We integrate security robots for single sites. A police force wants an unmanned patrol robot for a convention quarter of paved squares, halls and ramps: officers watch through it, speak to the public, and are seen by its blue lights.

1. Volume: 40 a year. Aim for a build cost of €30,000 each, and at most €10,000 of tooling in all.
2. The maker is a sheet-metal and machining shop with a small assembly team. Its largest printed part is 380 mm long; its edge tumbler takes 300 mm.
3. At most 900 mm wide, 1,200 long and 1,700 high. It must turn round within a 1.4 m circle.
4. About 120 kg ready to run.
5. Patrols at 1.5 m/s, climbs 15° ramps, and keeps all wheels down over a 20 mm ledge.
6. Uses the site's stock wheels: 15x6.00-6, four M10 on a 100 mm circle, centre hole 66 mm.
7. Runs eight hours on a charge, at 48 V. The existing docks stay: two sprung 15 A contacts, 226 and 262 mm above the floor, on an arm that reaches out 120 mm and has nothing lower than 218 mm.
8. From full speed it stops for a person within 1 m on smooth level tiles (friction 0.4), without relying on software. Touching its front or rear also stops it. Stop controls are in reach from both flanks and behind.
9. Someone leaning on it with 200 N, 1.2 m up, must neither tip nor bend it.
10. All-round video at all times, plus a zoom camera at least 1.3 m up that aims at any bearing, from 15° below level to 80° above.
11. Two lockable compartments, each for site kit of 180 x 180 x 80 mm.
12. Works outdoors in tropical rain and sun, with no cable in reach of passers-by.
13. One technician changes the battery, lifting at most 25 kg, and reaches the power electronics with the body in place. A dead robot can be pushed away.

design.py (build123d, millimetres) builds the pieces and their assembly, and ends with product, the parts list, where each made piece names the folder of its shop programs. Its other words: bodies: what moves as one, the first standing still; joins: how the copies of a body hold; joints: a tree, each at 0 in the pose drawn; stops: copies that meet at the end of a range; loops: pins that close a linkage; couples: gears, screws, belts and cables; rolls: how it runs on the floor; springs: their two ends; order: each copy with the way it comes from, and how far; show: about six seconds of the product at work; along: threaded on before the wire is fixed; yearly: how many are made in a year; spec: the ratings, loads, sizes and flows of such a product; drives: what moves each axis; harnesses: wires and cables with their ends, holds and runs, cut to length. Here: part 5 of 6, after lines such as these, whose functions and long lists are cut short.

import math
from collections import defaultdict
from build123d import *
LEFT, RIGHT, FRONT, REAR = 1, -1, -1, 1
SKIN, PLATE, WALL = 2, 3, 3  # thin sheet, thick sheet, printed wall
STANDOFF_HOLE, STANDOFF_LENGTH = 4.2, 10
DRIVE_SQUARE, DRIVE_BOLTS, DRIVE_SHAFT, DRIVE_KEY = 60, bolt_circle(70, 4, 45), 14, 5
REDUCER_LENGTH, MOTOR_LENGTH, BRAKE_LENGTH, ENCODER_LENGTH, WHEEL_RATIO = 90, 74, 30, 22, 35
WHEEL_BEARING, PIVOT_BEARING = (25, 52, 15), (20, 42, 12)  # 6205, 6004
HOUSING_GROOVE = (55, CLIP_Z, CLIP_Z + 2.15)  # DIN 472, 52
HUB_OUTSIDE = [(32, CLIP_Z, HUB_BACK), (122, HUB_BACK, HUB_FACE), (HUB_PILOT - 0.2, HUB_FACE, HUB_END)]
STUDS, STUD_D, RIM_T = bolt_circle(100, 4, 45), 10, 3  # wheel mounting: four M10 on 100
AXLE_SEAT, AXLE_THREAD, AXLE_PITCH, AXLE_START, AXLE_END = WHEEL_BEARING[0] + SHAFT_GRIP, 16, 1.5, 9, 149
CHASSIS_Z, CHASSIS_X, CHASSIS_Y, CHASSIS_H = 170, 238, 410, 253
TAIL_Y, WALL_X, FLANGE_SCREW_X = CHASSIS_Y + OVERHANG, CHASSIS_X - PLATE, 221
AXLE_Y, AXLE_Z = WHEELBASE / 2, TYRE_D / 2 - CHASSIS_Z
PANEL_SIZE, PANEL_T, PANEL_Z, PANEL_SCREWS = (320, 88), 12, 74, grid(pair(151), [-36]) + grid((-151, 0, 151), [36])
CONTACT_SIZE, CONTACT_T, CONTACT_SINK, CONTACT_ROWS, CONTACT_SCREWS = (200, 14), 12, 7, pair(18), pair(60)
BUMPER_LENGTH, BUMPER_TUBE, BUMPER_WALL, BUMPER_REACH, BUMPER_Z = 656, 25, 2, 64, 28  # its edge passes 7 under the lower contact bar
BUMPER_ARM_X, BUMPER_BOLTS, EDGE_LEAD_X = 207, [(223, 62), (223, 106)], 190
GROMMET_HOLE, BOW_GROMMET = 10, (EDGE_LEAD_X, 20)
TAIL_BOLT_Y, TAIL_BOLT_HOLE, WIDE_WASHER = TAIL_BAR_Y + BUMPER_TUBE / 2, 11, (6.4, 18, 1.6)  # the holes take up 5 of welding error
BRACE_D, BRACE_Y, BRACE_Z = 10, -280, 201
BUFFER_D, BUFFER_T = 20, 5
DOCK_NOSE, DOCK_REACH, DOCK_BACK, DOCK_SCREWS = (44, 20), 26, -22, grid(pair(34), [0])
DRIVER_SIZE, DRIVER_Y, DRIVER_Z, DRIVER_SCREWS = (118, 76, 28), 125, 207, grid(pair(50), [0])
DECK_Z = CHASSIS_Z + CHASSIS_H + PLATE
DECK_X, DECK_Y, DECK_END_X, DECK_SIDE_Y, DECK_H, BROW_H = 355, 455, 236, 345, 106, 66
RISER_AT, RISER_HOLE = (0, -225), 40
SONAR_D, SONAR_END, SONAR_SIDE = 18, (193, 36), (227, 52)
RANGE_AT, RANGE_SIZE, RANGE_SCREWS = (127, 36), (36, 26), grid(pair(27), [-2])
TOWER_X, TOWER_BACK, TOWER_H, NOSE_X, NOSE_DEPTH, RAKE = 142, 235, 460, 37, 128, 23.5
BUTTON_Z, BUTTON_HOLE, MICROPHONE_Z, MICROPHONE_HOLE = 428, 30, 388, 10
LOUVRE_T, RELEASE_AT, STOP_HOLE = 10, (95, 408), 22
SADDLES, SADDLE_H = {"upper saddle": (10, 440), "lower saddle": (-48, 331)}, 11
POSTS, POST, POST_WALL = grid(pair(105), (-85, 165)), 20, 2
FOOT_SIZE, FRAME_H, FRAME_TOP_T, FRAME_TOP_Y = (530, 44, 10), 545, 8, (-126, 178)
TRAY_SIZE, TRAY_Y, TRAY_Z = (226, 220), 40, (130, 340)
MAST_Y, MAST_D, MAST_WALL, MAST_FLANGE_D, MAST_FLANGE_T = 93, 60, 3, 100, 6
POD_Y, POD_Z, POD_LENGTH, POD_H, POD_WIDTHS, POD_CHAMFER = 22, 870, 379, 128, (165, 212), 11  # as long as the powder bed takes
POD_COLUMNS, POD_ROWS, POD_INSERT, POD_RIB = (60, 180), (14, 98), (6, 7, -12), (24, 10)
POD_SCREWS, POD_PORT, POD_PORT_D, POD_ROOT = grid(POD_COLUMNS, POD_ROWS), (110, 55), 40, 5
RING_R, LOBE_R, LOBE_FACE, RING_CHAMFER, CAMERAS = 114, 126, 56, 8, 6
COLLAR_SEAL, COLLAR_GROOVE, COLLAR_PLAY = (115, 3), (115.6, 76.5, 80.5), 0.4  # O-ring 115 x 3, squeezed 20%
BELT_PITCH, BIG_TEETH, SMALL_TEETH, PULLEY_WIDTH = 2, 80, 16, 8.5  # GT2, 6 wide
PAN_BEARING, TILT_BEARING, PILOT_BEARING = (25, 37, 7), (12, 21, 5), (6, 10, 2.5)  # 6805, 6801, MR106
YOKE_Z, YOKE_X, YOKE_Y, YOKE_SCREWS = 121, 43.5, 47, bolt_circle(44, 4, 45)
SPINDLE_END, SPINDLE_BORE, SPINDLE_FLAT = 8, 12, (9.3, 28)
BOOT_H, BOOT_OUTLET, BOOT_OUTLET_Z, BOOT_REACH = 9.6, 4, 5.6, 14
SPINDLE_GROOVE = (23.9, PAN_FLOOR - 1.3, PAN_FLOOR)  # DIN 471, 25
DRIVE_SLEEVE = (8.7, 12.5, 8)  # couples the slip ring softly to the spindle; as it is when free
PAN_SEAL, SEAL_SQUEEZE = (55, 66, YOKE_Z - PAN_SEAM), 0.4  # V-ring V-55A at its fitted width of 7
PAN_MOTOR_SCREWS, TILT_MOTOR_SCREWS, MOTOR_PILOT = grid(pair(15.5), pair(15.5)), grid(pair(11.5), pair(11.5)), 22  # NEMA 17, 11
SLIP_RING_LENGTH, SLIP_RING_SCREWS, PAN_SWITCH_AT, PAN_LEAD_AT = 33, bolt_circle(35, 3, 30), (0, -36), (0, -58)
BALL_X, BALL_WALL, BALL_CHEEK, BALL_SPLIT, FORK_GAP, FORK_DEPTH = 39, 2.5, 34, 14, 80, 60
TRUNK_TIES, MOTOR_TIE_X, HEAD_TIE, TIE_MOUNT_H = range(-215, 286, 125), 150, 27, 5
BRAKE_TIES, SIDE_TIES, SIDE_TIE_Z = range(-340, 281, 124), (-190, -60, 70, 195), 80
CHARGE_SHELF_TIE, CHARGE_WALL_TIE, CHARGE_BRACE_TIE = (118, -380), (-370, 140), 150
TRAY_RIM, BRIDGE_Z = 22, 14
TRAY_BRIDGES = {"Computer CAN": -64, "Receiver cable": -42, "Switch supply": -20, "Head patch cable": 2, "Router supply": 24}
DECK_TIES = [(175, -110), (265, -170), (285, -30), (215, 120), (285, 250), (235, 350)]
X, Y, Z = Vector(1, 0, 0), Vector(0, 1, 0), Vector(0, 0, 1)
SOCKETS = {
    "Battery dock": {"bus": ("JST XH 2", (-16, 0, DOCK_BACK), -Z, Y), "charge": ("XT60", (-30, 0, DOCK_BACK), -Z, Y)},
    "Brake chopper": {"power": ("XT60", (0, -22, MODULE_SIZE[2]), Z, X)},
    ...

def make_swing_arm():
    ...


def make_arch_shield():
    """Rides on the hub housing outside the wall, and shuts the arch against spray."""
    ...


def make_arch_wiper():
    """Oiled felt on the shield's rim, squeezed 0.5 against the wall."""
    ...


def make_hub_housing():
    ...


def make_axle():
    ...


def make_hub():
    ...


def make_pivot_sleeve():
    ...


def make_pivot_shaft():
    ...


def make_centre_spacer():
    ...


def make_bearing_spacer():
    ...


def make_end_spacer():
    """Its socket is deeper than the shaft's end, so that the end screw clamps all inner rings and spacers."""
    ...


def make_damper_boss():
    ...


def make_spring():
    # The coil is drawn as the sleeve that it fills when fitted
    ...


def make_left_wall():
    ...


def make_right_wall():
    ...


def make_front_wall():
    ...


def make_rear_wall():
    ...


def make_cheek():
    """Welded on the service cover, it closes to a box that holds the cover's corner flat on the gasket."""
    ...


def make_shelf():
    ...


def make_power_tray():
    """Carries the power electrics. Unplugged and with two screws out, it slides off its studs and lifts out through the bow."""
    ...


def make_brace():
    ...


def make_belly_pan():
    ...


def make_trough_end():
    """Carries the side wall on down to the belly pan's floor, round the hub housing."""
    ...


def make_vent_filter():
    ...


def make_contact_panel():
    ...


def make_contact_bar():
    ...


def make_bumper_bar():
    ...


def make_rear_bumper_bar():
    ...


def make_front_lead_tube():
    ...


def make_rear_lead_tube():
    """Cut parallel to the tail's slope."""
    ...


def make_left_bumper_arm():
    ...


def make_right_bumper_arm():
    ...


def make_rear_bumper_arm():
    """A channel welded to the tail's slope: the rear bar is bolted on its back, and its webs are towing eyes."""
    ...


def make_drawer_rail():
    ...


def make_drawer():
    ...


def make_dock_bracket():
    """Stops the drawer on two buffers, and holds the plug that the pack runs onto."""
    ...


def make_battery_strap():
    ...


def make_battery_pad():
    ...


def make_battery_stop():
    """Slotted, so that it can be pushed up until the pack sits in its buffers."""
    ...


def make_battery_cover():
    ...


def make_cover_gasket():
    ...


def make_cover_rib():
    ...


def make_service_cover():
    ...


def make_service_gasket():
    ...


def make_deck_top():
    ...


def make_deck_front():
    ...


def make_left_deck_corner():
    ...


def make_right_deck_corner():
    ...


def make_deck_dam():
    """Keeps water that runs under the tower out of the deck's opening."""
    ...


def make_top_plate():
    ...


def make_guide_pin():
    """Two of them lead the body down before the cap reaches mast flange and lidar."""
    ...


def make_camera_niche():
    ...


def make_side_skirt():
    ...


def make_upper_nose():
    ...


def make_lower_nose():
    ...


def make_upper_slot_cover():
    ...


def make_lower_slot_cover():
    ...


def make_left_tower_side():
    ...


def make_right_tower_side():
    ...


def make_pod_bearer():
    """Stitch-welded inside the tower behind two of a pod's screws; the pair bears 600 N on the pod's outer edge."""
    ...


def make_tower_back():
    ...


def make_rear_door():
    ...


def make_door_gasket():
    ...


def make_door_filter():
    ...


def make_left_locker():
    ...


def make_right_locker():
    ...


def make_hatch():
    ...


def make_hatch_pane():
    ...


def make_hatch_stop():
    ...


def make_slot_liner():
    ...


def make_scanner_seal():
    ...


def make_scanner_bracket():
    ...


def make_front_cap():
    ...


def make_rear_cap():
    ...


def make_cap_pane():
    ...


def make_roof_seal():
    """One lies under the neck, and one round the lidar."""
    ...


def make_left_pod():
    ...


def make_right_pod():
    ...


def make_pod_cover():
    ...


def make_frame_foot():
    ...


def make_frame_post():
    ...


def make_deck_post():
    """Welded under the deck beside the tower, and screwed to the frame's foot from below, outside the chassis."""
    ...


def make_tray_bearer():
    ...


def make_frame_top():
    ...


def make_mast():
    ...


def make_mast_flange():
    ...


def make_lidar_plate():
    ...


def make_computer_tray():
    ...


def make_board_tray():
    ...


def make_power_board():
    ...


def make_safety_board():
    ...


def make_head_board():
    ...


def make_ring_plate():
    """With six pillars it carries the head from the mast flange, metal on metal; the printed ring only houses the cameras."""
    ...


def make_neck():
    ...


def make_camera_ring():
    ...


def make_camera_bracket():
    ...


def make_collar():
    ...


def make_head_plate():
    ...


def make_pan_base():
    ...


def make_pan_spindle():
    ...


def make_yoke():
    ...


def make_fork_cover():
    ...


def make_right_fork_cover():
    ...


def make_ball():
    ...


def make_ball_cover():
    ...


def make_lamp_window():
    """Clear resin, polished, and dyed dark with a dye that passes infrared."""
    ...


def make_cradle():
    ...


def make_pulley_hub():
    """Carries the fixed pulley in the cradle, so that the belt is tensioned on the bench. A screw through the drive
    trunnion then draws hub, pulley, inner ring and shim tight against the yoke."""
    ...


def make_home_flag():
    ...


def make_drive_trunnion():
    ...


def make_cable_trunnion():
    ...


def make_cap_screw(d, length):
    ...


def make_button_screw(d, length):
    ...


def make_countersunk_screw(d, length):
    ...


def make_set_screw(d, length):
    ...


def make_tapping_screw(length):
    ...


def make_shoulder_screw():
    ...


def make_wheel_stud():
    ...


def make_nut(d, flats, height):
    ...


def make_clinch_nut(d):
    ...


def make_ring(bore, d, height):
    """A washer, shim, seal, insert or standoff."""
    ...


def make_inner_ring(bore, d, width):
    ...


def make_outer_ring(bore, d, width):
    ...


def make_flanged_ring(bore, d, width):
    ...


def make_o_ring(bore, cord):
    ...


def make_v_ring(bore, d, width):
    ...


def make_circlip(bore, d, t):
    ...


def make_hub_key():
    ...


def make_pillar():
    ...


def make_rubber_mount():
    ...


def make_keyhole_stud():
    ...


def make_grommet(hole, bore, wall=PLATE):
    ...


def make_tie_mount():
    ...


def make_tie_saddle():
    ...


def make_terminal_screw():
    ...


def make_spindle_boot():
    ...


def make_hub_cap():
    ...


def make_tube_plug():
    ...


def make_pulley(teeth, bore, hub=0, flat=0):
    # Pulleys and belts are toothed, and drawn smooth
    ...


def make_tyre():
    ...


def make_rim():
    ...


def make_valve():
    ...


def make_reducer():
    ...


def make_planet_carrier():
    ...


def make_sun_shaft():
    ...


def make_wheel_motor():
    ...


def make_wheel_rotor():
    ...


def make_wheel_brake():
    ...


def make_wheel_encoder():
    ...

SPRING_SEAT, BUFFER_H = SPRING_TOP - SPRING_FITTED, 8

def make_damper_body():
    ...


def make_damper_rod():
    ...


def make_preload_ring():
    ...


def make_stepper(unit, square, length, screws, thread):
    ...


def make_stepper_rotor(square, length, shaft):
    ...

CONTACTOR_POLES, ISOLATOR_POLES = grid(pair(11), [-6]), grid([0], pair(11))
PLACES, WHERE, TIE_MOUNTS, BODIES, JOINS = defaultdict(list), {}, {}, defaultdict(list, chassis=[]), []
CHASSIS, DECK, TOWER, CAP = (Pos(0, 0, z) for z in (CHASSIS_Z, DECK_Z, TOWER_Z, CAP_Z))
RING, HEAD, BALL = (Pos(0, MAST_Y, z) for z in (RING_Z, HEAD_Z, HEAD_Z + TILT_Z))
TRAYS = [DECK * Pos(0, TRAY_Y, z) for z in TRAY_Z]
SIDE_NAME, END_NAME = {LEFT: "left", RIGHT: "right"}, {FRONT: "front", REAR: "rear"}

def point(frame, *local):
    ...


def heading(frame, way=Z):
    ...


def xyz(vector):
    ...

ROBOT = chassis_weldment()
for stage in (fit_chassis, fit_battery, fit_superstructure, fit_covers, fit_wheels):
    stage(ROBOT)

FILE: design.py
# ---------------------------------------------------------------- wiring
# Rails
#   +48V    battery, 51.2 V, 58.4 full; 50 A pack fuse and 16 mm2 through dock and isolator to the power board; 40 A rated, 77 for seconds
#   DRIVE   +48V through contactors A and B; 15 A fuse and AWG14 to each servo driver and to the brake chopper; precharged
#           through a relay that drops with channel B; the safety board reads MID and DRIVE, and so finds a welded contactor
#   CHARGE  contact bars, 15 A, by AWG12 to the pack's own charge port, which is fused and blocks backflow: off the dock the bars
#           are dead; with the isolator off the pack still charges, and the power board stays dead
#   +24V    converter, 5 A: both computers
#   +12V    converter, 10 A; fused on the safety board as 12V_STOP 1 A, 12V_DECK 1 A, 12V_TOWER 2.5 A, 12V_DATA 2.5 A, 12V_HEAD 2 A,
#           12V_BRAKE 3 A
#   STANDBY standby battery, charged from 12V_BRAKE; only for the release button
# Buses
#   CAN     head board, safety board with the navigation computer, four servo drivers, pack; 120 ohm at each end, on head board and pack
#   RS-485  120 ohm on the safety board, which also biases the idle line
# Loads
#   wheel motors           10 A, 20 A peak: own servo driver, by the motor cable; drivers and pack on CAN, by the chassis harness
#   wheel encoders         absolute: own servo driver, by the encoder cable
#   wheel brakes           0.5 A each: 12V_BRAKE through two relays in series, one in each stop channel, by the brake harness
#   release button         while the drives are cut and it is held, feeds the brakes from STANDBY, so that the robot can be pushed
#   pan motor and switch   0.8 A: head board A1, by the mast harness
#   tilt motor and switch  0.6 A, 0.2 at rest: head board A2, by mast harness and slip ring; camera and infrared lamp likewise
#   stop buttons           two contacts each, in series with the coils of contactors and relays, by the tower and chassis harnesses;
#                          they cut the drives and close the brakes, while cameras and radio stay on
#   touch edges            8k2 at their ends; comparators on the safety board drop both channels, by the chassis harness
#   sonars, range sensors  safety board RS-485, by the deck harnesses, which also feed the corner lamps
#   fans, strobes, lights  safety board Q3 to Q5, by the tower harnesses
#   lidar, scanner         12V_DATA and Ethernet switch, by their own cables
#   protective field       each of the scanner's two outputs drops one stop channel, without software. From 1.66 m/s the robot runs
#                          216 in 0.13 s and brakes in 351 on tiles; the field reaches 1000 past the bumper and is 1100 wide. CREEP_N
#                          picks a short field for docking, only under 0.1 m/s: the stop then takes 14 of the touch edge's 18

ETHERNET = "TX_P TX_N RX_P RX_N"
PAN_COILS, TILT_COILS = (" ".join(f"{axis}_{lead}" for lead in ("1A", "1B", "2A", "2B")) for axis in ("PAN", "TILT"))
BALL_LOADS = f"12V_BALL GND {TILT_COILS} 12V_BALL GND TILT_HOME 12V_BALL IR_N"
SLIP_RING_WAYS = f"{BALL_LOADS} SCREEN {ETHERNET}"
POWER_CONTROL, STANDBY_LEADS = "PRECHARGE_OUT PRECHARGE_IN MID_V DRIVE_V BRAKE GND", "12V_BRAKE STANDBY GND"
SENSOR_BUS, TOWER_LOADS = "12V_DECK GND RS485_A RS485_B", "12V_TOWER FAN_N 12V_TOWER STROBE_N 12V_TOWER BAR_N"
STOP_CONTACTS = {LEFT: "12V_STOP STOP_A 12V_STOP STOP_B", RIGHT: "STOP_A COIL_A STOP_B COIL_B"}
BOARD_PINS = {
    "Power board": {"J1": "+48V", "J2": "GND", "J4": "GND DRIVE_FR", "J5": "GND DRIVE_RR", "J6": "GND DRIVE_FL",
                    "J7": "GND DRIVE_RL", "J8": "GND IN_24", "J9": "GND IN_12", "J10": "GAUGE GND", "J11": POWER_CONTROL,
                    "J12": "BRAKE " * 4 + "GND " * 4, "J13": "GND DRIVE_CHOPPER", "J14": "+48V", "J15": "MID", "J16": "MID", "J17": "DRIVE"},
    "Safety board": {"J1": "GND +12V", "J2": "COIL_A COIL_A_N COIL_B COIL_B_N EDGE_F GND EDGE_R GND CAN_H CAN_L", "J3": "CAN_H CAN_L",
                     "J4": "12V_HEAD GND CAN_H CAN_L", **dict.fromkeys(("J5", "J7", "J8"), "12V_DATA GND"),
                     "J6": "12V_DATA GND FIELD_A FIELD_B CREEP_N", **dict.fromkeys(("J9", "J10"), f"{SENSOR_BUS} 12V_DECK LAMP_N"),
                     "J11": f"{STOP_CONTACTS[LEFT]} {TOWER_LOADS} CALL GND",
                     "J12": f"{STOP_CONTACTS[RIGHT]} {TOWER_LOADS} RELEASE_FEED RELEASE", "J13": f"{POWER_CONTROL} - {STANDBY_LEADS}"},
    "Head board": {"J1": "12V_HEAD GND CAN_H CAN_L", "J2": "TX_P TX_N RX_P - - RX_N - -", "J3": SLIP_RING_WAYS,
                   "J4": f"{PAN_COILS} 12V_BALL GND PAN_HOME"},
}
# The free length of each stretch, named by the hold or end that it leads to
FREE_LENGTHS = {
    "Front edge lead": {"edge": 205},
    "Left tower": {"plug": 115, "left pod": 160, "receiver": 190, "fan": 185, "left audio": 145, "intercom": 220, "call button": 230,
                   "microphone": 240, "amplifier": 165, "audio input": 145, "strobe": 155, "light bar": 150, "speaker": 245, "aerial": 260,
                   "stop": 315},
    "Right tower": {"plug": 115, "right pod": 160, "receiver": 285, "fan": 185, "right audio": 145, "amplifier": 290, "strobe": 155,
                    "light bar": 150, "speaker": 245, "aerial": 260, "release": 160, "stop": 315},
    "Lidar cable": {"power": 270, "data": 245, "plug": 175, "lidar data": 300, "switch": 120},
    "Depth camera cable": {"depth camera 0": 155, "depth camera 1": 145, "depth camera 3": 125, "b": 295, "depth camera 2": 145},
    "Receiver cable": {"tray": 255, "b": 140},
    "Navigation computer patch cable": {"b": 79},
    "Video computer patch cable": {"b": 110},
    "Router patch cable": {"b": 84},
    "Head patch cable": {"tray": 280, "b": 210},
    "Switch supply": {"b": 260, "tray": 80},
    "Router supply": {"b": 260, "tray": 75},
    "Computer CAN": {"b": 225, "tray": 170},
    "Head board supply": {"b": 50},
    "Ring video": {"camera 1": 105, "ring video": 230, "camera 2": 100, "camera 3": 100, "camera 4": 105, "camera 5": 115, "camera 6": 115,
                   "post 890": 105, "post 740": 155, "input 1": 155, "input 2": 150, "input 3": 140, "input 4": 135, "input 5": 125,
                   "input 6": 120},
    "Radio cable": {"radio": 155, "b": 345},
    "Mast": {"mast": 235, "pan plug": 220, "pan motor": 80, "pan switch": 145, "ball plug": 235, "slip ring": 61},
    "Chassis": {"right trunk 0": 150, "right trunk 1": 130, "front right power": 140, "front right bus": 165, "right trunk 2": 130,
                "right trunk 3": 130, "rear right power": 140, "rear right bus": 152, "right trunk 4": 130, "isolator in": 110,
                "isolator out": 125, "gauge": 140, "brace right": 105, "gauge outlet": 135, "24 V fuse": 135, "24 V converter": 110,
                "24 V rail": 95, "12 V fuse": 155, "standby": 130, "brace left": 205, "riser 0": 225, "coil A": 140, "coil B": 150,
                "front right fuse": 110, "rear right fuse": 110, "pack bus": 180, "riser 1": 120, "riser 2": 120, "post 500": 115,
                "post 610": 115, "post 725": 120, "Navigation computer": 115, "Video computer": 240, "supply": 135, "signals": 165,
                "relays": 180, "left trunk 0": 150, "12 V converter": 100, "12 V rail": 105, "control": 115, "Front edge": 185,
                "front left fuse": 145, "rear left fuse": 135, "left trunk 1": 130, "front left power": 160, "front left bus": 145,
                "left trunk 2": 130, "left trunk 3": 130, "rear left bus": 145, "left trunk 4": 130, "Rear edge": 140, "inlet": 120,
                "dock": 205, "battery": 68, "rear left power": 150},
    "Rear edge lead": {"edge": 140},
    "Chopper lead": {"chopper": 170},
    "Charging lead": {"brace": 210, "charge wall": 150, "charge shelf": 160, "lower bar": 125, "upper bar": 120},
    "Brake": {"brakes 0": 190, "brakes 1": 130, "front left": 105, "front right": 120, "brakes 2": 130, "brakes 3": 130, "brakes 4": 130,
              "brakes 5": 130, "rear left": 165, "rear right": 155},
    "Front left motor cable": {"front left motor": 115, "motor": 165},
    "Front left encoder cable": {"front left encoder": 125, "encoder": 195},
    "Rear left motor cable": {"rear left motor": 115, "motor": 155},
    "Rear left encoder cable": {"rear left encoder": 125, "encoder": 205},
    "Left deck": {"post 790": 155, "post 680": 120, "post 570": 120, "left deck 3": 210, "left deck 2": 190, "left deck 4": 190,
                  "left deck 5": 120, "aft sonar": 90, "rear sonar": 110, "rear lamp": 110, "left deck 1": 150, "left deck 0": 235,
                  "fore sonar": 110, "front sonar": 115, "range sensor": 125, "front lamp": 155},
    "Front right motor cable": {"front right motor": 115, "motor": 155},
    "Front right encoder cable": {"front right encoder": 125, "encoder": 205},
    "Rear right motor cable": {"rear right motor": 115, "motor": 165},
    "Rear right encoder cable": {"rear right encoder": 125, "encoder": 195},
    "Right deck": {"post 790": 160, "post 680": 120, "post 570": 120, "right deck 3": 210, "right deck 2": 190, "right deck 4": 190,
                   "right deck 5": 120, "aft sonar": 90, "rear sonar": 110, "rear lamp": 110, "right deck 1": 150, "right deck 0": 235,
                   "fore sonar": 110, "front sonar": 115, "range sensor": 125, "front lamp": 155},
    "Scanner cable": {"power": 170, "left side 1": 135, "data": 185, "left side 2": 135, "left side 3": 130, "switch": 280, "plug": 340},
    "Front camera cable": {"lower saddle": 135, "right side 0": 290, "right side 1": 135, "right side 2": 130, "b": 315,
                           "upper saddle": 325},
    "Head": {"boot": 125, "yoke": 65, "flank": 80, "camera": 48, "tilt motor": 55, "tilt switch": 85, "lamp": 75},
    "Contactor A feed": {"pole": 76},
    "Contactor A outlet": {"pole": 76},
    "Contactor B feed": {"pole": 76},
    "Contactor B outlet": {"pole": 76},
    "Battery return": {"Battery return": 56, "pole": 135},
}
HARNESSES, COLOURS = [], ("white", "brown", "green", "yellow", "grey", "pink", "blue", "violet")
CAN, PATCH, USB, COAX = "CAN_H CAN_L", ("Cat6 slim patch cable", 3.8), ("USB cable", 3.5), ("coax RG174", 2.8)
QUAD, TWIN, MAIN_LEAD, MAIN_LEAD_D = ("4x0.08 twisted cable", 3), ("2x0.14 twisted cable", 3), ("16 mm2 silicone", 40), 7.6


def nearest(piece, *spot):
    """The copy of a piece that lies nearest to a point."""
    return f"{piece}-{1 + min(range(len(PLACES[piece])), key=lambda k: (PLACES[piece][k].position - Vector(spot)).length)}"


def colour(net, k):
    if net == "GND":
        return "black"
    return "red" if net.startswith(("+", "12V", "DRIVE", "IN_", "MID", "CHARGE")) else COLOURS[k % len(COLOURS)]


class Harness:
    """Ends with the nets on their pins, holds, and runs from the root outward; wires join like nets."""

    def __init__(self, name, after):
        self.name, self.pins, self.ends, self.holds, self.runs, self.wires, self.cables = name, {}, {}, {}, [], [], []
        HARNESSES.append({"name": name, "after": after, "ends": self.ends, "holds": self.holds, "runs": self.runs,
                          "wires": self.wires, "cables": self.cables})

    def board(self, name, piece, reference, **more):
        self.ends[name] = {"board": f"{piece}-1", "ref": reference, "keyed": "marker sleeve and lead length", **more}
        self.pins[name] = BOARD_PINS[piece][reference].split()

    def stud(self, name, reference, out):
        self.board(name, "Power board", reference, by="ring M5", out=xyz(out))

    def end(self, name, copy, by, at, out, nets="", row=X, **more):
        place, self.pins[name] = WHERE[copy], nets.split()
        self.ends[name] = {"on": copy, "by": by, "at": xyz(point(place, *at)), "out": xyz(heading(place, out)),
                           "row": xyz(heading(place, row)), **more}

    def socket(self, name, copy, port, nets="", **more):
        kind, mouth, out, row = SOCKETS[max((unit for unit in SOCKETS if copy.startswith(unit)), key=len)][port]
        self.end(name, copy, kind, mouth, out, nets, row, keyed="marker sleeve and lead length", **more)

    def ring(self, name, screw, near, out, net):
        copy = nearest(screw, *near)
        self.pins[name] = [net]
        self.ends[name] = {"on": copy, "by": "ring " + screw.split()[-1].split("x")[0], "at": xyz(WHERE[copy].position), "out": xyz(out),
                           "row": xyz(heading(WHERE[copy]))}

    def hold(self, name, at, along, **more):
        self.holds[name] = {"at": xyz(at), "along": xyz(along), **more}
        return name

    def mount(self, name, bundle, **more):
        place, height = WHERE[TIE_MOUNTS[name]], SADDLE_H if name in SADDLES else TIE_MOUNT_H
        return self.hold(name, point(place, 0, 0, height + bundle / 2 + 0.3), heading(place, X), tie=TIE_MOUNTS[name], **more)

    def bridge(self):
        return self.hold("tray", point(TRAYS[1], TRAY_BRIDGES[self.name], TRAY_SIZE[1] / 2 + 2.2, BRIDGE_Z), Z, tie="Board tray-1")

    def post(self, side, end, face, z, bundle, **more):
        """A tie round one of the frame's posts."""
        copy, name = nearest("Frame post", side * DECK_X, end * DECK_Y, 0), f"post {z}"
        at = Vector(*tuple(WHERE[copy].position)[:2], z) + face * ((POST + bundle) / 2 + 0.3)
        return self.hold(name, at, Z, tie=copy, **more)

    def run(self, start, *stations, **more):
        via, led = [start], []
        for station in stations:
            if isinstance(station, str):
                via, led = via + [FREE_LENGTHS.get(self.name, {}).get(station, 0), *led, station], []
            else:
                led.append(xyz(station))
        self.runs.append({"via": via, **more})

    def cores(self, a, b, nets):
        """Net and pin at each end. Where a plug has a net on several pins, each wire takes the next."""
        for net in nets.split() if nets else [net for net in self.pins[b] if net != "-"]:
            pins = [self.pins[end].index(net) for end in (a, b)]
            for end, pin in zip((a, b), pins):
                if self.pins[end].count(net) > 1:
                    self.pins[end][pin] = "-"
            yield net, *(str(pin + 1) for pin in pins)

    def wire(self, a, b, size, amps, nets=None):
        for net, first, second in self.cores(a, b, nets):
            self.wires.append([net, f"{a}.{first}", f"{b}.{second}", f"{size} {colour(net, len(self.wires))}", amps])

    def cable(self, a, b, kind, d, amps=0.05, nets=None):
        cores = [[*core, colour(core[0], k), amps] for k, core in enumerate(self.cores(a, b, nets))]
        self.cables.append({"kind": kind, "d": d, "from": a, "to": b, **({"cores": cores} if cores else {"amps": amps})})


def chassis_harness():
    loom, later = Harness("Chassis", "@battery dock"), {"after": "@frame"}
    brace_top = CHASSIS_Z + BRACE_Z + BRACE_D / 2
    right, middle, left = (loom.hold(name, (x, BRACE_Y, brace_top + d / 2), X, tie="Brace-1")
                           for name, x, d in (("brace right", -110, 15), ("brace middle", -10, 17), ("brace left", 110, 15)))
    trunks = {side: [loom.mount(f"{SIDE_NAME[side]} trunk {k}", d) for k, d in enumerate(bundles)]
              for side, bundles in ((LEFT, (12, 12, 12, 5, 5)), (RIGHT, [17] * len(TRUNK_TIES)))}
    loom.run(middle, right, (-150, -265, 378), (-168, -250, 345), *trunks[RIGHT], cover="braid")
    loom.run(middle, left, (150, -265, 378), (168, -250, 345), *trunks[LEFT], cover="braid")

    loom.stud("inlet", "J1", (Y - X).normalized())
    loom.ring("battery", "Button screw M5x8", point(WHERE["Battery dock-1"], *ISOLATOR_POLES[1], DOCK_BACK), -X, "+BAT")
    for name, net, (x, y) in zip(("isolator in", "isolator out"), ("+BAT", "+48V"), ISOLATOR_POLES):
        loom.ring(name, "Button screw M5x8", point(WHERE["Isolator-1"], x, y, -30), -Y, net)
        loom.run(trunks[RIGHT][-1], (-172, 320, 325), name, cover="braid")  # clear of the shelf's rim
    loom.run(trunks[RIGHT][0], "inlet")
    loom.run(trunks[RIGHT][0], loom.mount("dock", MAIN_LEAD_D), "battery")
    for a, b in (("battery", "isolator in"), ("inlet", "isolator out")):
        loom.wire(a, b, *MAIN_LEAD)

    loom.board("gauge outlet", "Power board", "J10")
    loom.socket("gauge", "Battery gauge-1", "power", "GAUGE GND")
    loom.run(right, "gauge outlet")
    loom.run(trunks[RIGHT][-1], (-165, 325, 360), "gauge")
    loom.cable("gauge outlet", "gauge", *TWIN, 0.01)

    loom.board("supply", "Safety board", "J1", **later)
    loom.board("signals", "Safety board", "J2", **later)
    loom.board("relays", "Safety board", "J13", **later)
    riser = [loom.mount(f"riser {k}", 12, **later) for k in range(3)]
    posts = [loom.post(RIGHT, REAR, X, z, 12, **later) for z in (500, 610, 725)]
    loom.run(middle, (10, -240, 395), point(DECK, *RISER_AT), (-10, -195, 462), riser[0], (-40, -85, 444), *riser[1:], *posts, cover="braid")
    for name in ("supply", "signals", "relays"):
        loom.run(posts[2], (-88, 162, 800), name)
    for volts, reference, branch in ((24, "J8", right), (12, "J9", left)):
        outlet, inlet, rail = (f"{volts} V {what}" for what in ("fuse", "converter", "rail"))
        loom.board(outlet, "Power board", reference)
        loom.socket(inlet, f"Converter {volts} V-1", "in", f"GND IN_{volts}")
        loom.socket(rail, f"Converter {volts} V-1", "out", f"GND +{volts}V")
        for start, name in ((right, outlet), (branch, inlet), (branch, rail)):
            loom.run(start, name)
        loom.wire(outlet, inlet, "AWG18", 2.5)
    loom.wire("12 V rail", "supply", "AWG16 silicone", 8.5)
    for unit in ("Navigation computer", "Video computer"):
        loom.socket(unit, f"{unit}-1", "power", "GND +24V", **later)
        loom.run(posts[1], unit)
        loom.wire("24 V rail", unit, "AWG18", 2)

    for k, channel in enumerate("AB", 1):
        loom.socket(f"coil {channel}", f"Contactor-{k}", "coil", f"COIL_{channel} COIL_{channel}_N")
        loom.run(middle, f"coil {channel}")
        loom.wire("signals", f"coil {channel}", "AWG24", 0.25)
    loom.board("control", "Power board", "J11")
    loom.socket("standby", "Standby battery-1", "power", STANDBY_LEADS)
    for start, name in ((left, "control"), (right, "standby")):
        loom.run(start, name)
        loom.wire("relays", name, "AWG22", 2)
    for which, nets, start, at, way_there, way_on in (
            ("Front", "EDGE_F GND", left, (205, -340, 270), (195, -310, 350), [WHERE["Lead grommet-1"].position, point(CHASSIS, EDGE_LEAD_X, -470, BUMPER_Z)]),
            ("Rear", "EDGE_R GND", trunks[LEFT][-1], (205, 390, 295), (185, 350, 335), [])):
        lead, inline = Harness(f"{which} edge lead", "Rear touch edge-1"), {"by": "JST SM 2", "at": xyz(at), "row": xyz(Y)}
        lead.end("edge", f"{which} touch edge-1", "lead", (EDGE_LEAD_X, 0, 0), -Z, nets, pitch=1.5)
        lead.ends["plug"] = {**inline, "out": xyz(-Z), "mates": f"Chassis.{which} edge", "fitted_in_place": True}
        loom.ends[f"{which} edge"] = {**inline, "out": xyz(Z), "mates": f"{lead.name}.plug"}
        lead.pins["plug"] = loom.pins[f"{which} edge"] = nets.split()
        lead.run("plug", *way_on, "edge")
        lead.cable("plug", "edge", *TWIN, 0.01)
        loom.run(start, way_there, f"{which} edge")
        loom.cable("signals", f"{which} edge", *TWIN, 0.01)

    upstream = "signals"
    for end, side, reference in ((FRONT, LEFT, "J6"), (REAR, LEFT, "J7"), (FRONT, RIGHT, "J4"), (REAR, RIGHT, "J5")):
        driver = nearest("Servo driver", side * WALL_X, end * DRIVER_Y, 0)
        outlet, power, bus = (f"{END_NAME[end]} {SIDE_NAME[side]} {what}" for what in ("fuse", "power", "bus"))
        loom.board(outlet, "Power board", reference)
        loom.socket(power, driver, "power", BOARD_PINS["Power board"][reference])
        loom.socket(bus, driver, "bus", f"{CAN} {CAN}")
        loom.run(left if side == LEFT else middle, outlet)
        for name in (power, bus):
            loom.run(trunks[side][0 if end == FRONT else 2], name)
        loom.wire(outlet, power, "AWG14 silicone", 9.2)
        loom.cable(upstream, bus, "2x0.14 screened twisted cable", 3.2, nets=CAN)
        upstream = bus
    loom.socket("pack bus", "Battery dock-1", "bus", CAN)
    loom.run(middle, "pack bus")
    loom.cable(upstream, "pack bus", "2x0.14 screened twisted cable", 3.2)


def power_leads():
    """The short heavy leads round the power board."""
    poles = [point(WHERE[f"Contactor-{k}"], *pole, 48) for k in (1, 2) for pole in CONTACTOR_POLES]
    for name, reference, pole, out in (
            *((f"Contactor {'AB'[k // 2]} {('feed', 'outlet')[k % 2]}", f"J{14 + k}", pole, -Y) for k, pole in enumerate(poles)),
            ("Battery return", "J2", point(WHERE["Battery dock-1"], *ISOLATOR_POLES[0], DOCK_BACK), -X)):
        loom = Harness(name, "@battery dock")
        loom.stud("stud", reference, Y)
        loom.ring("pole", "Button screw M5x8", pole, out, *loom.pins["stud"])
        loom.run("stud", *([loom.mount(name, MAIN_LEAD_D)] if name in TIE_MOUNTS else []), "pole")
        loom.wire("stud", "pole", *MAIN_LEAD)

    loom = Harness("Chopper lead", "@battery dock")
    loom.board("plug", "Power board", "J13")
    loom.socket("chopper", "Brake chopper-1", "power", BOARD_PINS["Power board"]["J13"])
    loom.run("plug", "chopper")
    loom.wire("plug", "chopper", "AWG14 silicone", 12)
    loom, later = Harness("Charging lead", "Terminal screw M4x6-2"), {"after": "@battery dock"}  # its lugs are screwed on at the bench
    loom.socket("plug", "Battery dock-1", "charge", "GND CHARGE", **later)
    brace = loom.hold("brace", point(CHASSIS, CHARGE_BRACE_TIE, BRACE_Y, BRACE_Z - BRACE_D / 2 - 4.5), X, tie="Brace-1", **later)
    loom.run("plug", brace, loom.mount("charge wall", 9, **later), (205, -375, 255), loom.mount("charge shelf", 9, **later))
    for name, net, z in zip(("lower bar", "upper bar"), loom.pins["plug"], CONTACT_ROWS):
        loom.ring(name, "Terminal screw M4x6", (0, -CHASSIS_Y, CHASSIS_Z + PANEL_Z + z), X, net)
        loom.run("charge shelf", name)
        loom.wire("plug", name, "AWG12 silicone", 15)


def brake_harness():
    loom = Harness("Brake", "@battery dock")
    loom.board("plug", "Power board", "J12")
    ties = [loom.mount(f"brakes {k}", 7 if k == 0 else 5) for k in range(len(BRAKE_TIES))]
    loom.run("plug", (85, -392, 290), (50, -392, 258), *ties)
    for end, tie in ((FRONT, ties[0]), (REAR, ties[-1])):
        for side, hand in SIDE_NAME.items():
            name = f"{END_NAME[end]} {hand}"
            loom.socket(name, nearest("Wheel brake", side * WALL_X, end * AXLE_Y, 0), "coil", "BRAKE GND")
            loom.run(tie, *([(side * 20, 335, 230)] if end == REAR else []), name)
            loom.cable("plug", name, "2x0.25 robot cable", 3.2, 0.5)


def wheel_cables(end, side):
    corner, middle = f"{END_NAME[end]} {SIDE_NAME[side]}", (side * WALL_X, end * AXLE_Y, 0)
    for lead, gland, nets, kind, d in (("motor", 10 - MOTOR_LENGTH, "U V W", "3x1.5 screened robot cable", 7.4),
                                       ("encoder", -ENCODER_LENGTH / 2, "+5V GND CLOCK_P CLOCK_N DATA_P DATA_N",
                                        "6x0.14 screened twisted robot cable", 5)):
        loom = Harness(f"{corner.capitalize()} {lead} cable", "Servo driver-4")
        loom.socket("driver", nearest("Servo driver", *middle), lead, nets)
        loom.end(lead, nearest(f"Wheel {lead}", *middle), "lead", (DRIVE_SQUARE / 2 + 6, 0, gland), X, nets, Y, pitch=0.8)
        loom.run("driver", loom.mount(f"{corner} {lead}", d), lead)
        loom.cable("driver", lead, kind, d, 10 if lead == "motor" else 0.1)


def deck_harness(side):
    hand, later = SIDE_NAME[side], {"after": "@deck"}
    loom = Harness(f"{hand.capitalize()} deck", "@scanner")
    loom.board("plug", "Safety board", "J9" if side == LEFT else "J10", **later)
    nose, fore, waist, aft, quarter, tail = (loom.mount(f"{hand} deck {k}", 6) for k in range(len(DECK_TIES)))
    posts = [loom.post(side, REAR, Y, z, 7.5, **later) for z in (790, 680, 570)]
    loom.run("plug", (side * 80, 180, 830), posts[0], (side * 105, 188, 735), posts[1], (side * 105, 188, 625), posts[2],
             (side * 125, 184, 500), (side * 160, 138, 510), aft, waist, fore, nose)
    loom.run(aft, (side * 280, 145, 520), quarter, tail)
    upstream = "plug"
    for name, piece, branch, (x, y) in (("rear sonar", "Sonar", tail, (SONAR_END[0], DECK_Y)), ("aft sonar", "Sonar", quarter, (DECK_X, SONAR_SIDE[0])),
                                        ("fore sonar", "Sonar", fore, (DECK_X, -SONAR_SIDE[0])), ("front sonar", "Sonar", nose, (SONAR_END[0], -DECK_Y)),
                                        ("range sensor", "Range sensor", nose, (RANGE_AT[0], -DECK_Y))):
        loom.socket(name, nearest(piece, side * x, y, DECK_Z), "bus", SENSOR_BUS)
        loom.run(branch, name)
        loom.cable(upstream, name, *QUAD, 0.15)
        upstream = name
    for name, branch, y in (("front lamp", nose, -DECK_Y), ("rear lamp", tail, DECK_Y)):
        loom.socket(name, nearest("Corner lamp", side * DECK_X, y, DECK_Z), "power", "12V_DECK LAMP_N")
        loom.run(branch, name)
        loom.cable("plug", name, *TWIN, 0.1)

def tower_harness(side):
    hand, later, spot = SIDE_NAME[side], {"after": "@deck"}, (side * DECK_X, 0, POD_Z)
    loom = Harness(f"{hand.capitalize()} tower", "Panel nut M10-1")
    wall, pod_tie = loom.mount(f"{hand} wall", 7), loom.mount(f"{hand} pod", 7)
    loom.board("plug", "Safety board", "J11" if side == LEFT else "J12", **later)
    loom.socket("amplifier", "Video computer-1", f"{hand} speaker", "SPEAKER_P SPEAKER_N", **later)
    loom.socket("receiver", "Receiver-1", hand, **later)
    loom.socket("aerial", nearest("Aerial", *spot), "signal")
    loom.end("stop", nearest("Stop button", *spot), "ferrule", (0, 0, -32), -Z, STOP_CONTACTS[side], pitch=4)
    loom.end("fan", nearest("Fan", *spot), "lead", (0, -30, -10), -Y, "12V_TOWER FAN_N")
    loom.socket("strobe", nearest("Strobe", *spot), "power", "12V_TOWER STROBE_N")
    loom.socket("light bar", nearest("Light bar", *spot), "power", "12V_TOWER BAR_N")
    loom.end("speaker", nearest("Speaker", *spot), "solder", (0, 0, -28), -Z, "SPEAKER_P SPEAKER_N", pitch=8)
    audio = loom.mount(f"{hand} audio", 4.5)
    loom.run(wall, (side * 125, 128, 905), (side * TOWER_X, POD_Y + POD_PORT[0], POD_Z + POD_PORT[1]), pod_tie, cover="braid")
    for start, names in ((wall, ("plug", "receiver", "fan", audio)), (pod_tie, ("strobe", "light bar", "speaker", "aerial", "stop"))):
        for name in names:
            loom.run(start, name)
    loom.run(audio, (side * 110, 125, 640), "amplifier")
    loom.wire("plug", "fan", "AWG26", 0.13)
    for name, kind, amps in (("stop", ("4x0.14 cable", 3.6), 0.25), ("strobe", TWIN, 0.42), ("light bar", TWIN, 0.5)):
        loom.cable("plug", name, *kind, amps)
    loom.cable("amplifier", "speaker", *TWIN, 1.1)
    loom.cable("receiver", "aerial", *COAX)
    if side == LEFT:
        loom.end("call button", "Call button-1", "solder", (0, 0, -26), -Z, "CALL GND", pitch=8)
        loom.end("microphone", "Microphone-1", "lead", (0, 0, -16), -Z, "MIC_P MIC_N")
        loom.socket("audio input", "Video computer-1", "microphone", "MIC_P MIC_N", **later)
        loom.run(wall, loom.mount("intercom", 5), "call button")
        loom.run("intercom", "microphone")
        loom.run(audio, (118, 120, 655), "audio input")
        loom.cable("plug", "call button", *TWIN, 0.01)
        loom.cable("audio input", "microphone", "2x0.14 screened cable", 3)
    else:
        loom.end("release", "Release button-1", "ferrule", (0, 0, -32), -Z, "RELEASE_FEED RELEASE", pitch=8)
        loom.run(wall, (-80, 145, 920), "release")
        loom.cable("plug", "release", "2x0.34 cable", 3.6, 2)


def data_cables():
    """Sensors to computers, and the rack's own leads."""
    later = {"after": "@deck"}
    for unit, after, reference, port, kind, when in (("Lidar", "@frame", "J5", 6, TWIN, {}),
                                                     ("Scanner", "@scanner", "J6", 5, ("5x0.14 cable", 4), later)):
        loom = Harness(f"{unit} cable", after)
        loom.socket("power", f"{unit}-1", "power", BOARD_PINS["Safety board"][reference])
        loom.socket("data", f"{unit}-1", "data")
        loom.board("plug", "Safety board", reference, **when)
        loom.socket("switch", "Ethernet switch-1", f"port {port}", **when)
        if unit == "Lidar":
            first = last = loom.post(RIGHT, FRONT, X, 880, 5)
            loom.run(last, (-78, -78, 745), loom.mount("lidar data", PATCH[1]), "switch")
            loom.run(last, "plug")
        else:  # plugged on the bench, and led along the tower's wall to the rear door
            first, *between, last = (loom.mount(f"left side {k}", 6, after="@tower") for k in range(len(SIDE_TIES)))
            loom.run(first, *between, last)
            loom.run(last, (100, 222, 630), (0, 190, 672), "switch")
            loom.run(last, (110, 215, 680), (75, 200, 820), "plug")
        for name in ("power", "data"):
            loom.run(first, name)
        loom.cable("plug", "power", *kind, 0.7)
        loom.cable("switch", "data", *PATCH)

    def lead(name, laid_after, first, second, kind, **when):
        loom = Harness(name, laid_after)
        loom.socket("a", *first)
        loom.socket("b", *second, **when)
        loom.cable("a", "b", *kind, amps=0.4 if kind == USB else 0.05)
        return loom

    loom = lead("Depth camera cable", "@frame", ("Depth camera-1", "data"), ("Navigation computer-1", "usb 1"), USB)
    loom.run("a", *(loom.mount(f"depth camera {k}", USB[1]) for k in range(4)), (-55, 170, 500), (-65, 165, 590), "b")
    loom = lead("Front camera cable", "Radio aerial-1", ("Front camera-1", "data"), ("Video computer-1", "usb"), USB, **later)
    upper, lower, *ties = (loom.mount(name, USB[1], after="@cap") for name in (*SADDLES, *(f"right side {k}" for k in range(3))))
    loom.run("a", (-100, -100, 1010), (-85, -10, 1005), (-105, 10, 990), upper, lower, (-128, -100, 660), *ties, (-100, 222, 612), (50, 185, 600), "b")
    loom = lead("Receiver cable", "@frame", ("Receiver-1", "data"), ("Navigation computer-1", "usb 2"), USB)
    loom.run("a", (10, 60, 850), loom.bridge(), "b")
    for unit, port in (("Navigation computer", 4), ("Video computer", 1), ("Router", 3)):
        lead(f"{unit} patch cable", "@frame", (f"{unit}-1", "data"), ("Ethernet switch-1", f"port {port}"), PATCH).run("a", "b")

    loom = Harness("Head patch cable", "@frame")
    loom.board("a", "Head board", "J2")
    loom.socket("b", "Ethernet switch-1", "port 2")
    loom.run("a", (-5, 40, 865), loom.bridge(), "b")
    loom.cable("a", "b", *PATCH)
    loom = Harness("Radio cable", "@deck")
    loom.end("a", "Radio aerial-1", "lead", (0, 0, 6), Z)
    loom.socket("b", "Router-1", "aerial")
    loom.run("a", (0, 195, 950), loom.mount("radio", COAX[1]), "b")
    loom.cable("a", "b", *COAX)

    for name, reference, copy, port, amps in (("Switch supply", "J7", "Ethernet switch-1", "power", 0.35), ("Router supply", "J8", "Router-1", "power", 0.5),
                                              ("Computer CAN", "J3", "Navigation computer-1", "bus", 0.05)):
        loom = Harness(name, "@frame")
        loom.board("a", "Safety board", reference)
        loom.socket("b", copy, port, BOARD_PINS["Safety board"][reference])
        loom.run("a", (TRAY_BRIDGES[name], 143, 812), loom.bridge(), "b")
        loom.cable("a", "b", *TWIN, amps)
    loom = Harness("Head board supply", "@frame")
    loom.board("a", "Safety board", "J4")
    loom.board("b", "Head board", "J1")
    loom.run("a", "b", cover="twisted")
    loom.wire("a", "b", "AWG24", 1.2)


def mast_harnesses():
    loom = Harness("Ring video", "@ring")
    neck, post = loom.hold("neck", point(RING, 10, 0, -10), Z), loom.post(LEFT, REAR, -X, 740, 5.5)
    loom.run(neck, point(DECK, 10, MAST_Y + 8, FRAME_H), loom.mount("ring video", 5.5), loom.post(LEFT, REAR, -X, 890, 5.5), post, cover="braid")
    for k in range(1, CAMERAS + 1):
        loom.socket(f"camera {k}", f"Ring camera-{k}", "video")
        loom.socket(f"input {k}", "Video computer-1", f"video {k}")
        loom.run(neck, f"camera {k}")
        loom.run(post, f"input {k}")
        loom.cable(f"camera {k}", f"input {k}", "coax RG178", 1.8, 0.1)

    loom = Harness("Mast", "@head")
    neck, foot = loom.hold("neck", point(RING, -10, 0, 5), Z), loom.mount("mast", 7)
    loom.board("ball plug", "Head board", "J3")
    loom.board("pan plug", "Head board", "J4")
    loom.end("slip ring", "Slip ring-1", "lead", (0, 0, -SLIP_RING_LENGTH), -Z, SLIP_RING_WAYS, pitch=0.8)
    loom.end("pan motor", "Pan motor-1", "lead", (-12, -12, -25), -Z, PAN_COILS, pitch=1.3)
    loom.end("pan switch", "Pan home switch-1", "solder", (7.5, -3.5, 8), -Y, "12V_BALL GND PAN_HOME", pitch=1)
    loom.run(neck, point(DECK, -10, MAST_Y, FRAME_H), foot, cover="braid")
    for start, name in ((foot, "ball plug"), (foot, "pan plug"), (neck, "slip ring"), (neck, "pan motor")):
        loom.run(start, name, **({"cover": "twisted"} if name.startswith("pan") else {}))
    loom.run(neck, point(HEAD, -8, -50, -25), point(HEAD, *PAN_LEAD_AT, 2), "pan switch")
    loom.cable("ball plug", "slip ring", "12x0.08 twisted cable", 4.5, 0.6, BALL_LOADS)
    loom.cable("ball plug", "slip ring", "5x0.08 screened twisted cable", 3.4, nets=f"SCREEN {ETHERNET}")  # two 100 ohm pairs and a drain wire
    loom.wire("pan plug", "pan motor", "AWG26", 0.8)
    loom.wire("pan plug", "pan switch", "AWG28 PTFE", 0.02)


def head_harness():
    """The slip ring's own leads: up the hollow spindle, out of its boot, round the yoke, and into the ball along the tilt axis.
    They go up the spindle with the pan drive, crimped but not housed; yoke, boot and trunnion are threaded over them, and only
    then do the contacts go into their housings, at the ball's open back."""
    loom, later = Harness("Head", "@pan drive"), {"after": "Cable trunnion-1"}
    loom.end("rotor", "Slip ring rotor-1", "lead", (0, 0, SPINDLE_END + 8), Z, SLIP_RING_WAYS, pitch=0.5)
    for plug in (("camera", "Zoom camera-1", "data", f"12V_BALL GND {ETHERNET}"), ("tilt motor", "Tilt motor-1", "coils", TILT_COILS),
                 ("tilt switch", "Tilt home switch-1", "signal", "12V_BALL GND TILT_HOME"), ("lamp", "Infrared lamp-1", "power", "12V_BALL IR_N")):
        loom.socket(*plug, fitted_in_place=True, **later)
    boot = loom.hold("boot", point(HEAD, 3 - BOOT_REACH, 0, YOKE_Z + PLATE + BOOT_OUTLET_Z), X, by="Spindle boot-1", after="Spindle boot-1")
    yoke, flank = loom.mount("yoke", 3.6, **later), loom.mount("flank", 3.6, **later)
    loom.run("rotor", point(HEAD, 3, 0, YOKE_Z - 5), boot, point(HEAD, -YOKE_X, 0, YOKE_Z + 25), yoke,
             point(BALL, -54, 0, -7), point(BALL, -YOKE_X, 0, 0), point(BALL, -BALL_CHEEK, 0, 0), flank)
    loom.run(flank, "camera")
    loom.run(flank, point(BALL, -28, 22, -22), "tilt motor", cover="twisted")
    loom.run(flank, point(BALL, -18, 32, 26), point(BALL, 12, 34, 28), "tilt switch")
    loom.run(flank, point(BALL, -22, 20, 27), "lamp")
    loom.wire("rotor", "camera", "AWG30 PTFE", 0.35, "12V_BALL GND")
    for name, amps in (("tilt motor", 0.6), ("tilt switch", 0.02), ("lamp", 0.08)):
        loom.wire("rotor", name, "AWG30 PTFE", amps)
    for way in ("TX", "RX"):  # 100 ohm pairs, their screens joined to the SCREEN ring
        loom.cable("rotor", "camera", "2x0.03 screened twisted PTFE flex cable", 1.4, nets=f"{way}_P {way}_N")


chassis_harness()
power_leads()
brake_harness()
for flank_side in (LEFT, RIGHT):
    wheel_cables(FRONT, flank_side)
    wheel_cables(REAR, flank_side)
    deck_harness(flank_side)
    tower_harness(flank_side)
data_cables()
mast_harnesses()
head_harness()


if __name__ == "__main__":

    def copies(piece, shape):
        return [place * shape for place in PLACES[piece]]

    assembly = Compound(children=[
        *copies("Front wall", make_front_wall()),  # Front wall
        *copies("Rear wall", make_rear_wall()),  # Rear wall
        *copies("Left wall", make_left_wall()),  # Left wall
        *copies("Right wall", make_right_wall()),  # Right wall
        *copies("Shelf", make_shelf()),  # Shelf
        *copies("Brace", make_brace()),  # Brace
        *copies("Cheek", make_cheek()),  # Cheek
        *copies("Damper boss", make_damper_boss()),  # Damper boss
        *copies("Bumper bar", make_bumper_bar()),  # Bumper bar
        *copies("Left bumper arm", make_left_bumper_arm()),  # Left bumper arm
        *copies("Right bumper arm", make_right_bumper_arm()),  # Right bumper arm
        *copies("Rear bumper arm", make_rear_bumper_arm()),  # Rear bumper arm
        *copies("Front lead tube", make_front_lead_tube()),  # Front lead tube
        *copies("Rear lead tube", make_rear_lead_tube()),  # Rear lead tube
        *copies("Swing arm", make_swing_arm()),  # Swing arm
        *copies("Arch shield", make_arch_shield()),  # Arch shield
        *copies("Yoke", make_yoke()),  # Yoke
        *copies("Home flag", make_home_flag()),  # Home flag
        *copies("Cover rib", make_cover_rib()),  # Cover rib
        *copies("Centre spacer", make_centre_spacer()),  # Centre spacer
        *copies("Bearing spacer", make_bearing_spacer()),  # Bearing spacer
        *copies("End spacer", make_end_spacer()),  # End spacer
        *copies("Hub housing", make_hub_housing()),  # Hub housing
        *copies("Axle", make_axle()),  # Axle
        *copies("Pivot shaft", make_pivot_shaft()),  # Pivot shaft
        *copies("Spring", make_spring()),  # Spring
        *copies("Hub", make_hub()),  # Hub
        *copies("Pivot sleeve", make_pivot_sleeve()),  # Pivot sleeve
        *copies("Frame foot", make_frame_foot()),  # Frame foot
        *copies("Frame post", make_frame_post()),  # Frame post
        *copies("Deck post", make_deck_post()),  # Deck post
        *copies("Guide pin", make_guide_pin()),  # Guide pin
        *copies("Tray bearer", make_tray_bearer()),  # Tray bearer
        *copies("Frame top", make_frame_top()),  # Frame top
        *copies("Mast", make_mast()),  # Mast
        *copies("Mast flange", make_mast_flange()),  # Mast flange
        *copies("Lidar plate", make_lidar_plate()),  # Lidar plate
        *copies("Pan spindle", make_pan_spindle()),  # Pan spindle
        *copies("Drive trunnion", make_drive_trunnion()),  # Drive trunnion
        *copies("Cable trunnion", make_cable_trunnion()),  # Cable trunnion
        *copies("Pulley hub", make_pulley_hub()),  # Pulley hub
        *copies("Head plate", make_head_plate()),  # Head plate
        *copies("Pan base", make_pan_base()),  # Pan base
        *copies("Belly pan", make_belly_pan()),  # Belly pan
        *copies("Battery cover", make_battery_cover()),  # Battery cover
        *copies("Service cover", make_service_cover()),  # Service cover
        *copies("Scanner bracket", make_scanner_bracket()),  # Scanner bracket
        *copies("Drawer", make_drawer()),  # Drawer
        *copies("Battery strap", make_battery_strap()),  # Battery strap
        *copies("Battery stop", make_battery_stop()),  # Battery stop
        *copies("Dock bracket", make_dock_bracket()),  # Dock bracket
        *copies("Computer tray", make_computer_tray()),  # Computer tray
        *copies("Board tray", make_board_tray()),  # Board tray
        *copies("Camera bracket", make_camera_bracket()),  # Camera bracket
        *copies("Cradle", make_cradle()),  # Cradle
        *copies("Top plate", make_top_plate()),  # Top plate
        *copies("Deck top", make_deck_top()),  # Deck top
        *copies("Deck front", make_deck_front()),  # Deck front
        *copies("Left deck corner", make_left_deck_corner()),  # Left deck corner
        *copies("Right deck corner", make_right_deck_corner()),  # Right deck corner
        *copies("Upper nose", make_upper_nose()),  # Upper nose
        *copies("Lower nose", make_lower_nose()),  # Lower nose
        *copies("Left tower side", make_left_tower_side()),  # Left tower side
        *copies("Right tower side", make_right_tower_side()),  # Right tower side
        *copies("Tower back", make_tower_back()),  # Tower back
        *copies("Rear door", make_rear_door()),  # Rear door
        *copies("Left locker", make_left_locker()),  # Left locker
        *copies("Right locker", make_right_locker()),  # Right locker
        *copies("Hatch", make_hatch()),  # Hatch
        *copies("Hatch stop", make_hatch_stop()),  # Hatch stop
        *copies("Pod cover", make_pod_cover()),  # Pod cover
        *copies("Camera niche", make_camera_niche()),  # Camera niche
        *copies("Side skirt", make_side_skirt()),  # Side skirt
        *copies("Front cap", make_front_cap()),  # Front cap
        *copies("Rear cap", make_rear_cap()),  # Rear cap
        *copies("Left pod", make_left_pod()),  # Left pod
        *copies("Right pod", make_right_pod()),  # Right pod
        *copies("Neck", make_neck()),  # Neck
        *copies("Camera ring", make_camera_ring()),  # Camera ring
        *copies("Collar", make_collar()),  # Collar
        *copies("Fork cover", make_fork_cover()),  # Fork cover
        *copies("Right fork cover", make_right_fork_cover()),  # Right fork cover
        *copies("Ball", make_ball()),  # Ball
        *copies("Ball cover", make_ball_cover()),  # Ball cover
        *copies("Slot liner", make_slot_liner()),  # Slot liner
        *copies("Contact panel", make_contact_panel()),  # Contact panel
        *copies("Drawer rail", make_drawer_rail()),  # Drawer rail
        *copies("Contact bar", make_contact_bar()),  # Contact bar
        *copies("Hatch pane", make_hatch_pane()),  # Hatch pane
        *copies("Cap pane", make_cap_pane()),  # Cap pane
        *copies("Lamp window", make_lamp_window()),  # Lamp window
        *copies("Vent filter", make_vent_filter()),  # Vent filter
        *copies("Door filter", make_door_filter()),  # Door filter
        *copies("Roof seal", make_roof_seal()),  # Roof seal
        *copies("Scanner seal", make_scanner_seal()),  # Scanner seal
        *copies("Deck dam", make_deck_dam()),  # Deck dam
        *copies("Cover gasket", make_cover_gasket()),  # Cover gasket
        *copies("Door gasket", make_door_gasket()),  # Door gasket
        *copies("Service gasket", make_service_gasket()),  # Service gasket
        *copies("Battery pad", make_battery_pad()),  # Battery pad
        *copies("Power board", make_power_board()),  # Power board
        *copies("Safety board", make_safety_board()),  # Safety board
        *copies("Head board", make_head_board()),  # Head board
        *copies("Rear bumper bar", make_rear_bumper_bar()),  # Rear bumper bar
        *copies("Trough end", make_trough_end()),  # Trough end
        *copies("Arch wiper", make_arch_wiper()),  # Arch wiper
        *copies("Power tray", make_power_tray()),  # Power tray
        *copies("Pod bearer", make_pod_bearer()),  # Pod bearer
        *copies("Ring plate", make_ring_plate()),  # Ring plate
        *copies("Upper slot cover", make_upper_slot_cover()),  # Upper slot cover
        *copies("Lower slot cover", make_lower_slot_cover()),  # Lower slot cover
        *copies("Cap screw M3x16", make_cap_screw(3, 16)),  # Cap screw M3x16
        *copies("Cap screw M4x25", make_cap_screw(4, 25)),  # Cap screw M4x25
        *copies("Cap screw M5x16", make_cap_screw(5, 16)),  # Cap screw M5x16
        *copies("Cap screw M5x35", make_cap_screw(5, 35)),  # Cap screw M5x35
        *copies("Cap screw M6x16", make_cap_screw(6, 16)),  # Cap screw M6x16
        *copies("Cap screw M6x20", make_cap_screw(6, 20)),  # Cap screw M6x20
        *copies("Cap screw M6x35", make_cap_screw(6, 35)),  # Cap screw M6x35
        *copies("Button screw M2.5x6", make_button_screw(2.5, 6)),  # Button screw M2.5x6
        *copies("Button screw M3x6", make_button_screw(3, 6)),  # Button screw M3x6
        *copies("Button screw M3x8", make_button_screw(3, 8)),  # Button screw M3x8
        *copies("Button screw M3x12", make_button_screw(3, 12)),  # Button screw M3x12
        *copies("Button screw M4x6", make_button_screw(4, 6)),  # Button screw M4x6
        *copies("Button screw M4x8", make_button_screw(4, 8)),  # Button screw M4x8
        *copies("Button screw M4x10", make_button_screw(4, 10)),  # Button screw M4x10
        *copies("Button screw M4x20", make_button_screw(4, 20)),  # Button screw M4x20
        *copies("Button screw M5x8", make_button_screw(5, 8)),  # Button screw M5x8
        *copies("Button screw M5x12", make_button_screw(5, 12)),  # Button screw M5x12
        *copies("Button screw M10x20", make_button_screw(10, 20)),  # Button screw M10x20
        *copies("Black screw M4x10", make_button_screw(4, 10)),  # Black screw M4x10
        *copies("Black screw M5x8", make_button_screw(5, 8)),  # Black screw M5x8
        *copies("Black screw M6x12", make_button_screw(6, 12)),  # Black screw M6x12
        *copies("Countersunk screw M4x10", make_countersunk_screw(4, 10)),  # Countersunk screw M4x10
        *copies("Set screw M3x4", make_set_screw(3, 4)),  # Set screw M3x4
        *copies("Tapping screw", make_tapping_screw(9.5)),  # Tapping screw
        *copies("Long tapping screw", make_tapping_screw(13)),  # Long tapping screw
        *copies("Collar O-ring", make_o_ring(*COLLAR_SEAL)),  # Collar O-ring
        *copies("Clinch nut M4", make_clinch_nut(4)),  # Clinch nut M4
        *copies("Clinch nut M5", make_clinch_nut(5)),  # Clinch nut M5
        *copies("Clinch nut M6", make_clinch_nut(6)),  # Clinch nut M6
        *copies("Standoff", make_ring(3, STANDOFF_HOLE, STANDOFF_LENGTH)),  # Standoff
        *copies("Insert M4", make_ring(4, 5, -6)),  # Insert M4
        *copies("Insert M6", make_ring(*POD_INSERT)),  # Insert M6
        *copies("Wheel nut", make_nut(STUD_D, 16, 8.4)),  # Wheel nut
        *copies("Axle washer", make_ring(17, 30, 3)),  # Axle washer
        *copies("Panel nut M10", make_nut(MICROPHONE_HOLE, 16, 5)),  # Panel nut M10
        *copies("Wheel bearing inner ring", make_inner_ring(*WHEEL_BEARING)),  # Wheel bearing inner ring
        *copies("Wheel bearing outer ring", make_outer_ring(*WHEEL_BEARING)),  # Wheel bearing outer ring
        *copies("Pivot bearing inner ring", make_inner_ring(*PIVOT_BEARING)),  # Pivot bearing inner ring
        *copies("Pivot bearing outer ring", make_outer_ring(*PIVOT_BEARING)),  # Pivot bearing outer ring
        *copies("Pan bearing inner ring", make_inner_ring(*PAN_BEARING)),  # Pan bearing inner ring
        *copies("Pan bearing outer ring", make_outer_ring(*PAN_BEARING)),  # Pan bearing outer ring
        *copies("Tilt bearing inner ring", make_inner_ring(*TILT_BEARING)),  # Tilt bearing inner ring
        *copies("Tilt bearing outer ring", make_flanged_ring(*TILT_BEARING)),  # Tilt bearing outer ring
        *copies("Pilot bearing inner ring", make_inner_ring(*PILOT_BEARING)),  # Pilot bearing inner ring
        *copies("Pilot bearing outer ring", make_outer_ring(*PILOT_BEARING)),  # Pilot bearing outer ring
        *copies("Axle nut", make_nut(AXLE_THREAD, 24, 8)),  # Axle nut
        *copies("Wide washer", make_ring(*WIDE_WASHER)),  # Wide washer
        *copies("Keyhole stud", make_keyhole_stud()),  # Keyhole stud
        *copies("Terminal screw M4x6", make_terminal_screw()),  # Terminal screw M4x6
        *copies("Drive sleeve", make_ring(*DRIVE_SLEEVE)),  # Drive sleeve
        *copies("Spindle boot", make_spindle_boot()),  # Spindle boot
        *copies("Battery buffer", make_ring(8, BUFFER_D, BUFFER_T)),  # Battery buffer
        *copies("Bar grommet", make_grommet(GROMMET_HOLE, 6, BUMPER_WALL)),  # Bar grommet
        *copies("Panel nut M16", make_nut(16, 19, 4)),  # Panel nut M16
        *copies("Sonar nut", make_nut(SONAR_D, 24, 4)),  # Sonar nut
        *copies("Panel nut M22", make_nut(STOP_HOLE, 27, 5)),  # Panel nut M22
        *copies("Panel nut M30", make_nut(BUTTON_HOLE, 36, 5)),  # Panel nut M30
        *copies("Shoulder screw", make_shoulder_screw()),  # Shoulder screw
        *copies("Wheel stud", make_wheel_stud()),  # Wheel stud
        *copies("Hub key", make_hub_key()),  # Hub key
        *copies("Housing circlip", make_circlip(46, HOUSING_GROOVE[0], 2)),  # Housing circlip
        *copies("Spindle circlip", make_circlip(SPINDLE_GROOVE[0], 28.4, 1.2)),  # Spindle circlip
        *copies("Lip seal", make_ring(HUB_OUTSIDE[0][0], WHEEL_BEARING[1] + 0.2, 7)),  # Lip seal
        *copies("Pan seal", make_v_ring(*PAN_SEAL)),  # Pan seal
        *copies("Trunnion shim", make_ring(12.1, 14.6, YOKE_X - PLATE - BALL_X)),  # Trunnion shim
        *copies("Pillar", make_pillar()),  # Pillar
        *copies("Rubber mount", make_rubber_mount()),  # Rubber mount
        *copies("Grommet", make_grommet(RISER_HOLE, 32)),  # Grommet
        *copies("Lead grommet", make_grommet(GROMMET_HOLE, 6)),  # Lead grommet
        *copies("Tie mount", make_tie_mount()),  # Tie mount
        *copies("Tie saddle", make_tie_saddle()),  # Tie saddle
        *copies("Tube plug", make_tube_plug()),  # Tube plug
        *copies("Hub cap", make_hub_cap()),  # Hub cap
        *copies("Tyre", make_tyre()),  # Tyre
        *copies("Rim", make_rim()),  # Rim
        *copies("Valve", make_valve()),  # Valve
        *copies("Reducer", make_reducer()),  # Reducer
        *copies("Planet carrier", make_planet_carrier()),  # Planet carrier
        *copies("Sun shaft", make_sun_shaft()),  # Sun shaft
        *copies("Wheel motor", make_wheel_motor()),  # Wheel motor
        *copies("Wheel rotor", make_wheel_rotor()),  # Wheel rotor
        *copies("Wheel brake", make_wheel_brake()),  # Wheel brake
        *copies("Wheel encoder", make_wheel_encoder()),  # Wheel encoder
        *copies("Damper body", make_damper_body()),  # Damper body
        *copies("Damper rod", make_damper_rod()),  # Damper rod
        *copies("Bump stop", make_ring(10, 24, BUFFER_H)),  # Bump stop
        *copies("Preload ring", make_preload_ring()),  # Preload ring
        *copies("Pan motor", make_stepper("Pan motor", 42, 25, PAN_MOTOR_SCREWS, 3)),  # Pan motor
        *copies("Pan rotor", make_stepper_rotor(42, 25, 24)),  # Pan rotor
        *copies("Tilt motor", make_stepper("Tilt motor", 28, 42, TILT_MOTOR_SCREWS, 2.5)),  # Tilt motor
        *copies("Tilt rotor", make_stepper_rotor(28, 42, 13.5)),  # Tilt rotor
        *copies("Pan pulley", make_pulley(BIG_TEETH, 20, hub=30)),  # Pan pulley
        *copies("Pan pinion", make_pulley(SMALL_TEETH, 5, hub=13)),  # Pan pinion
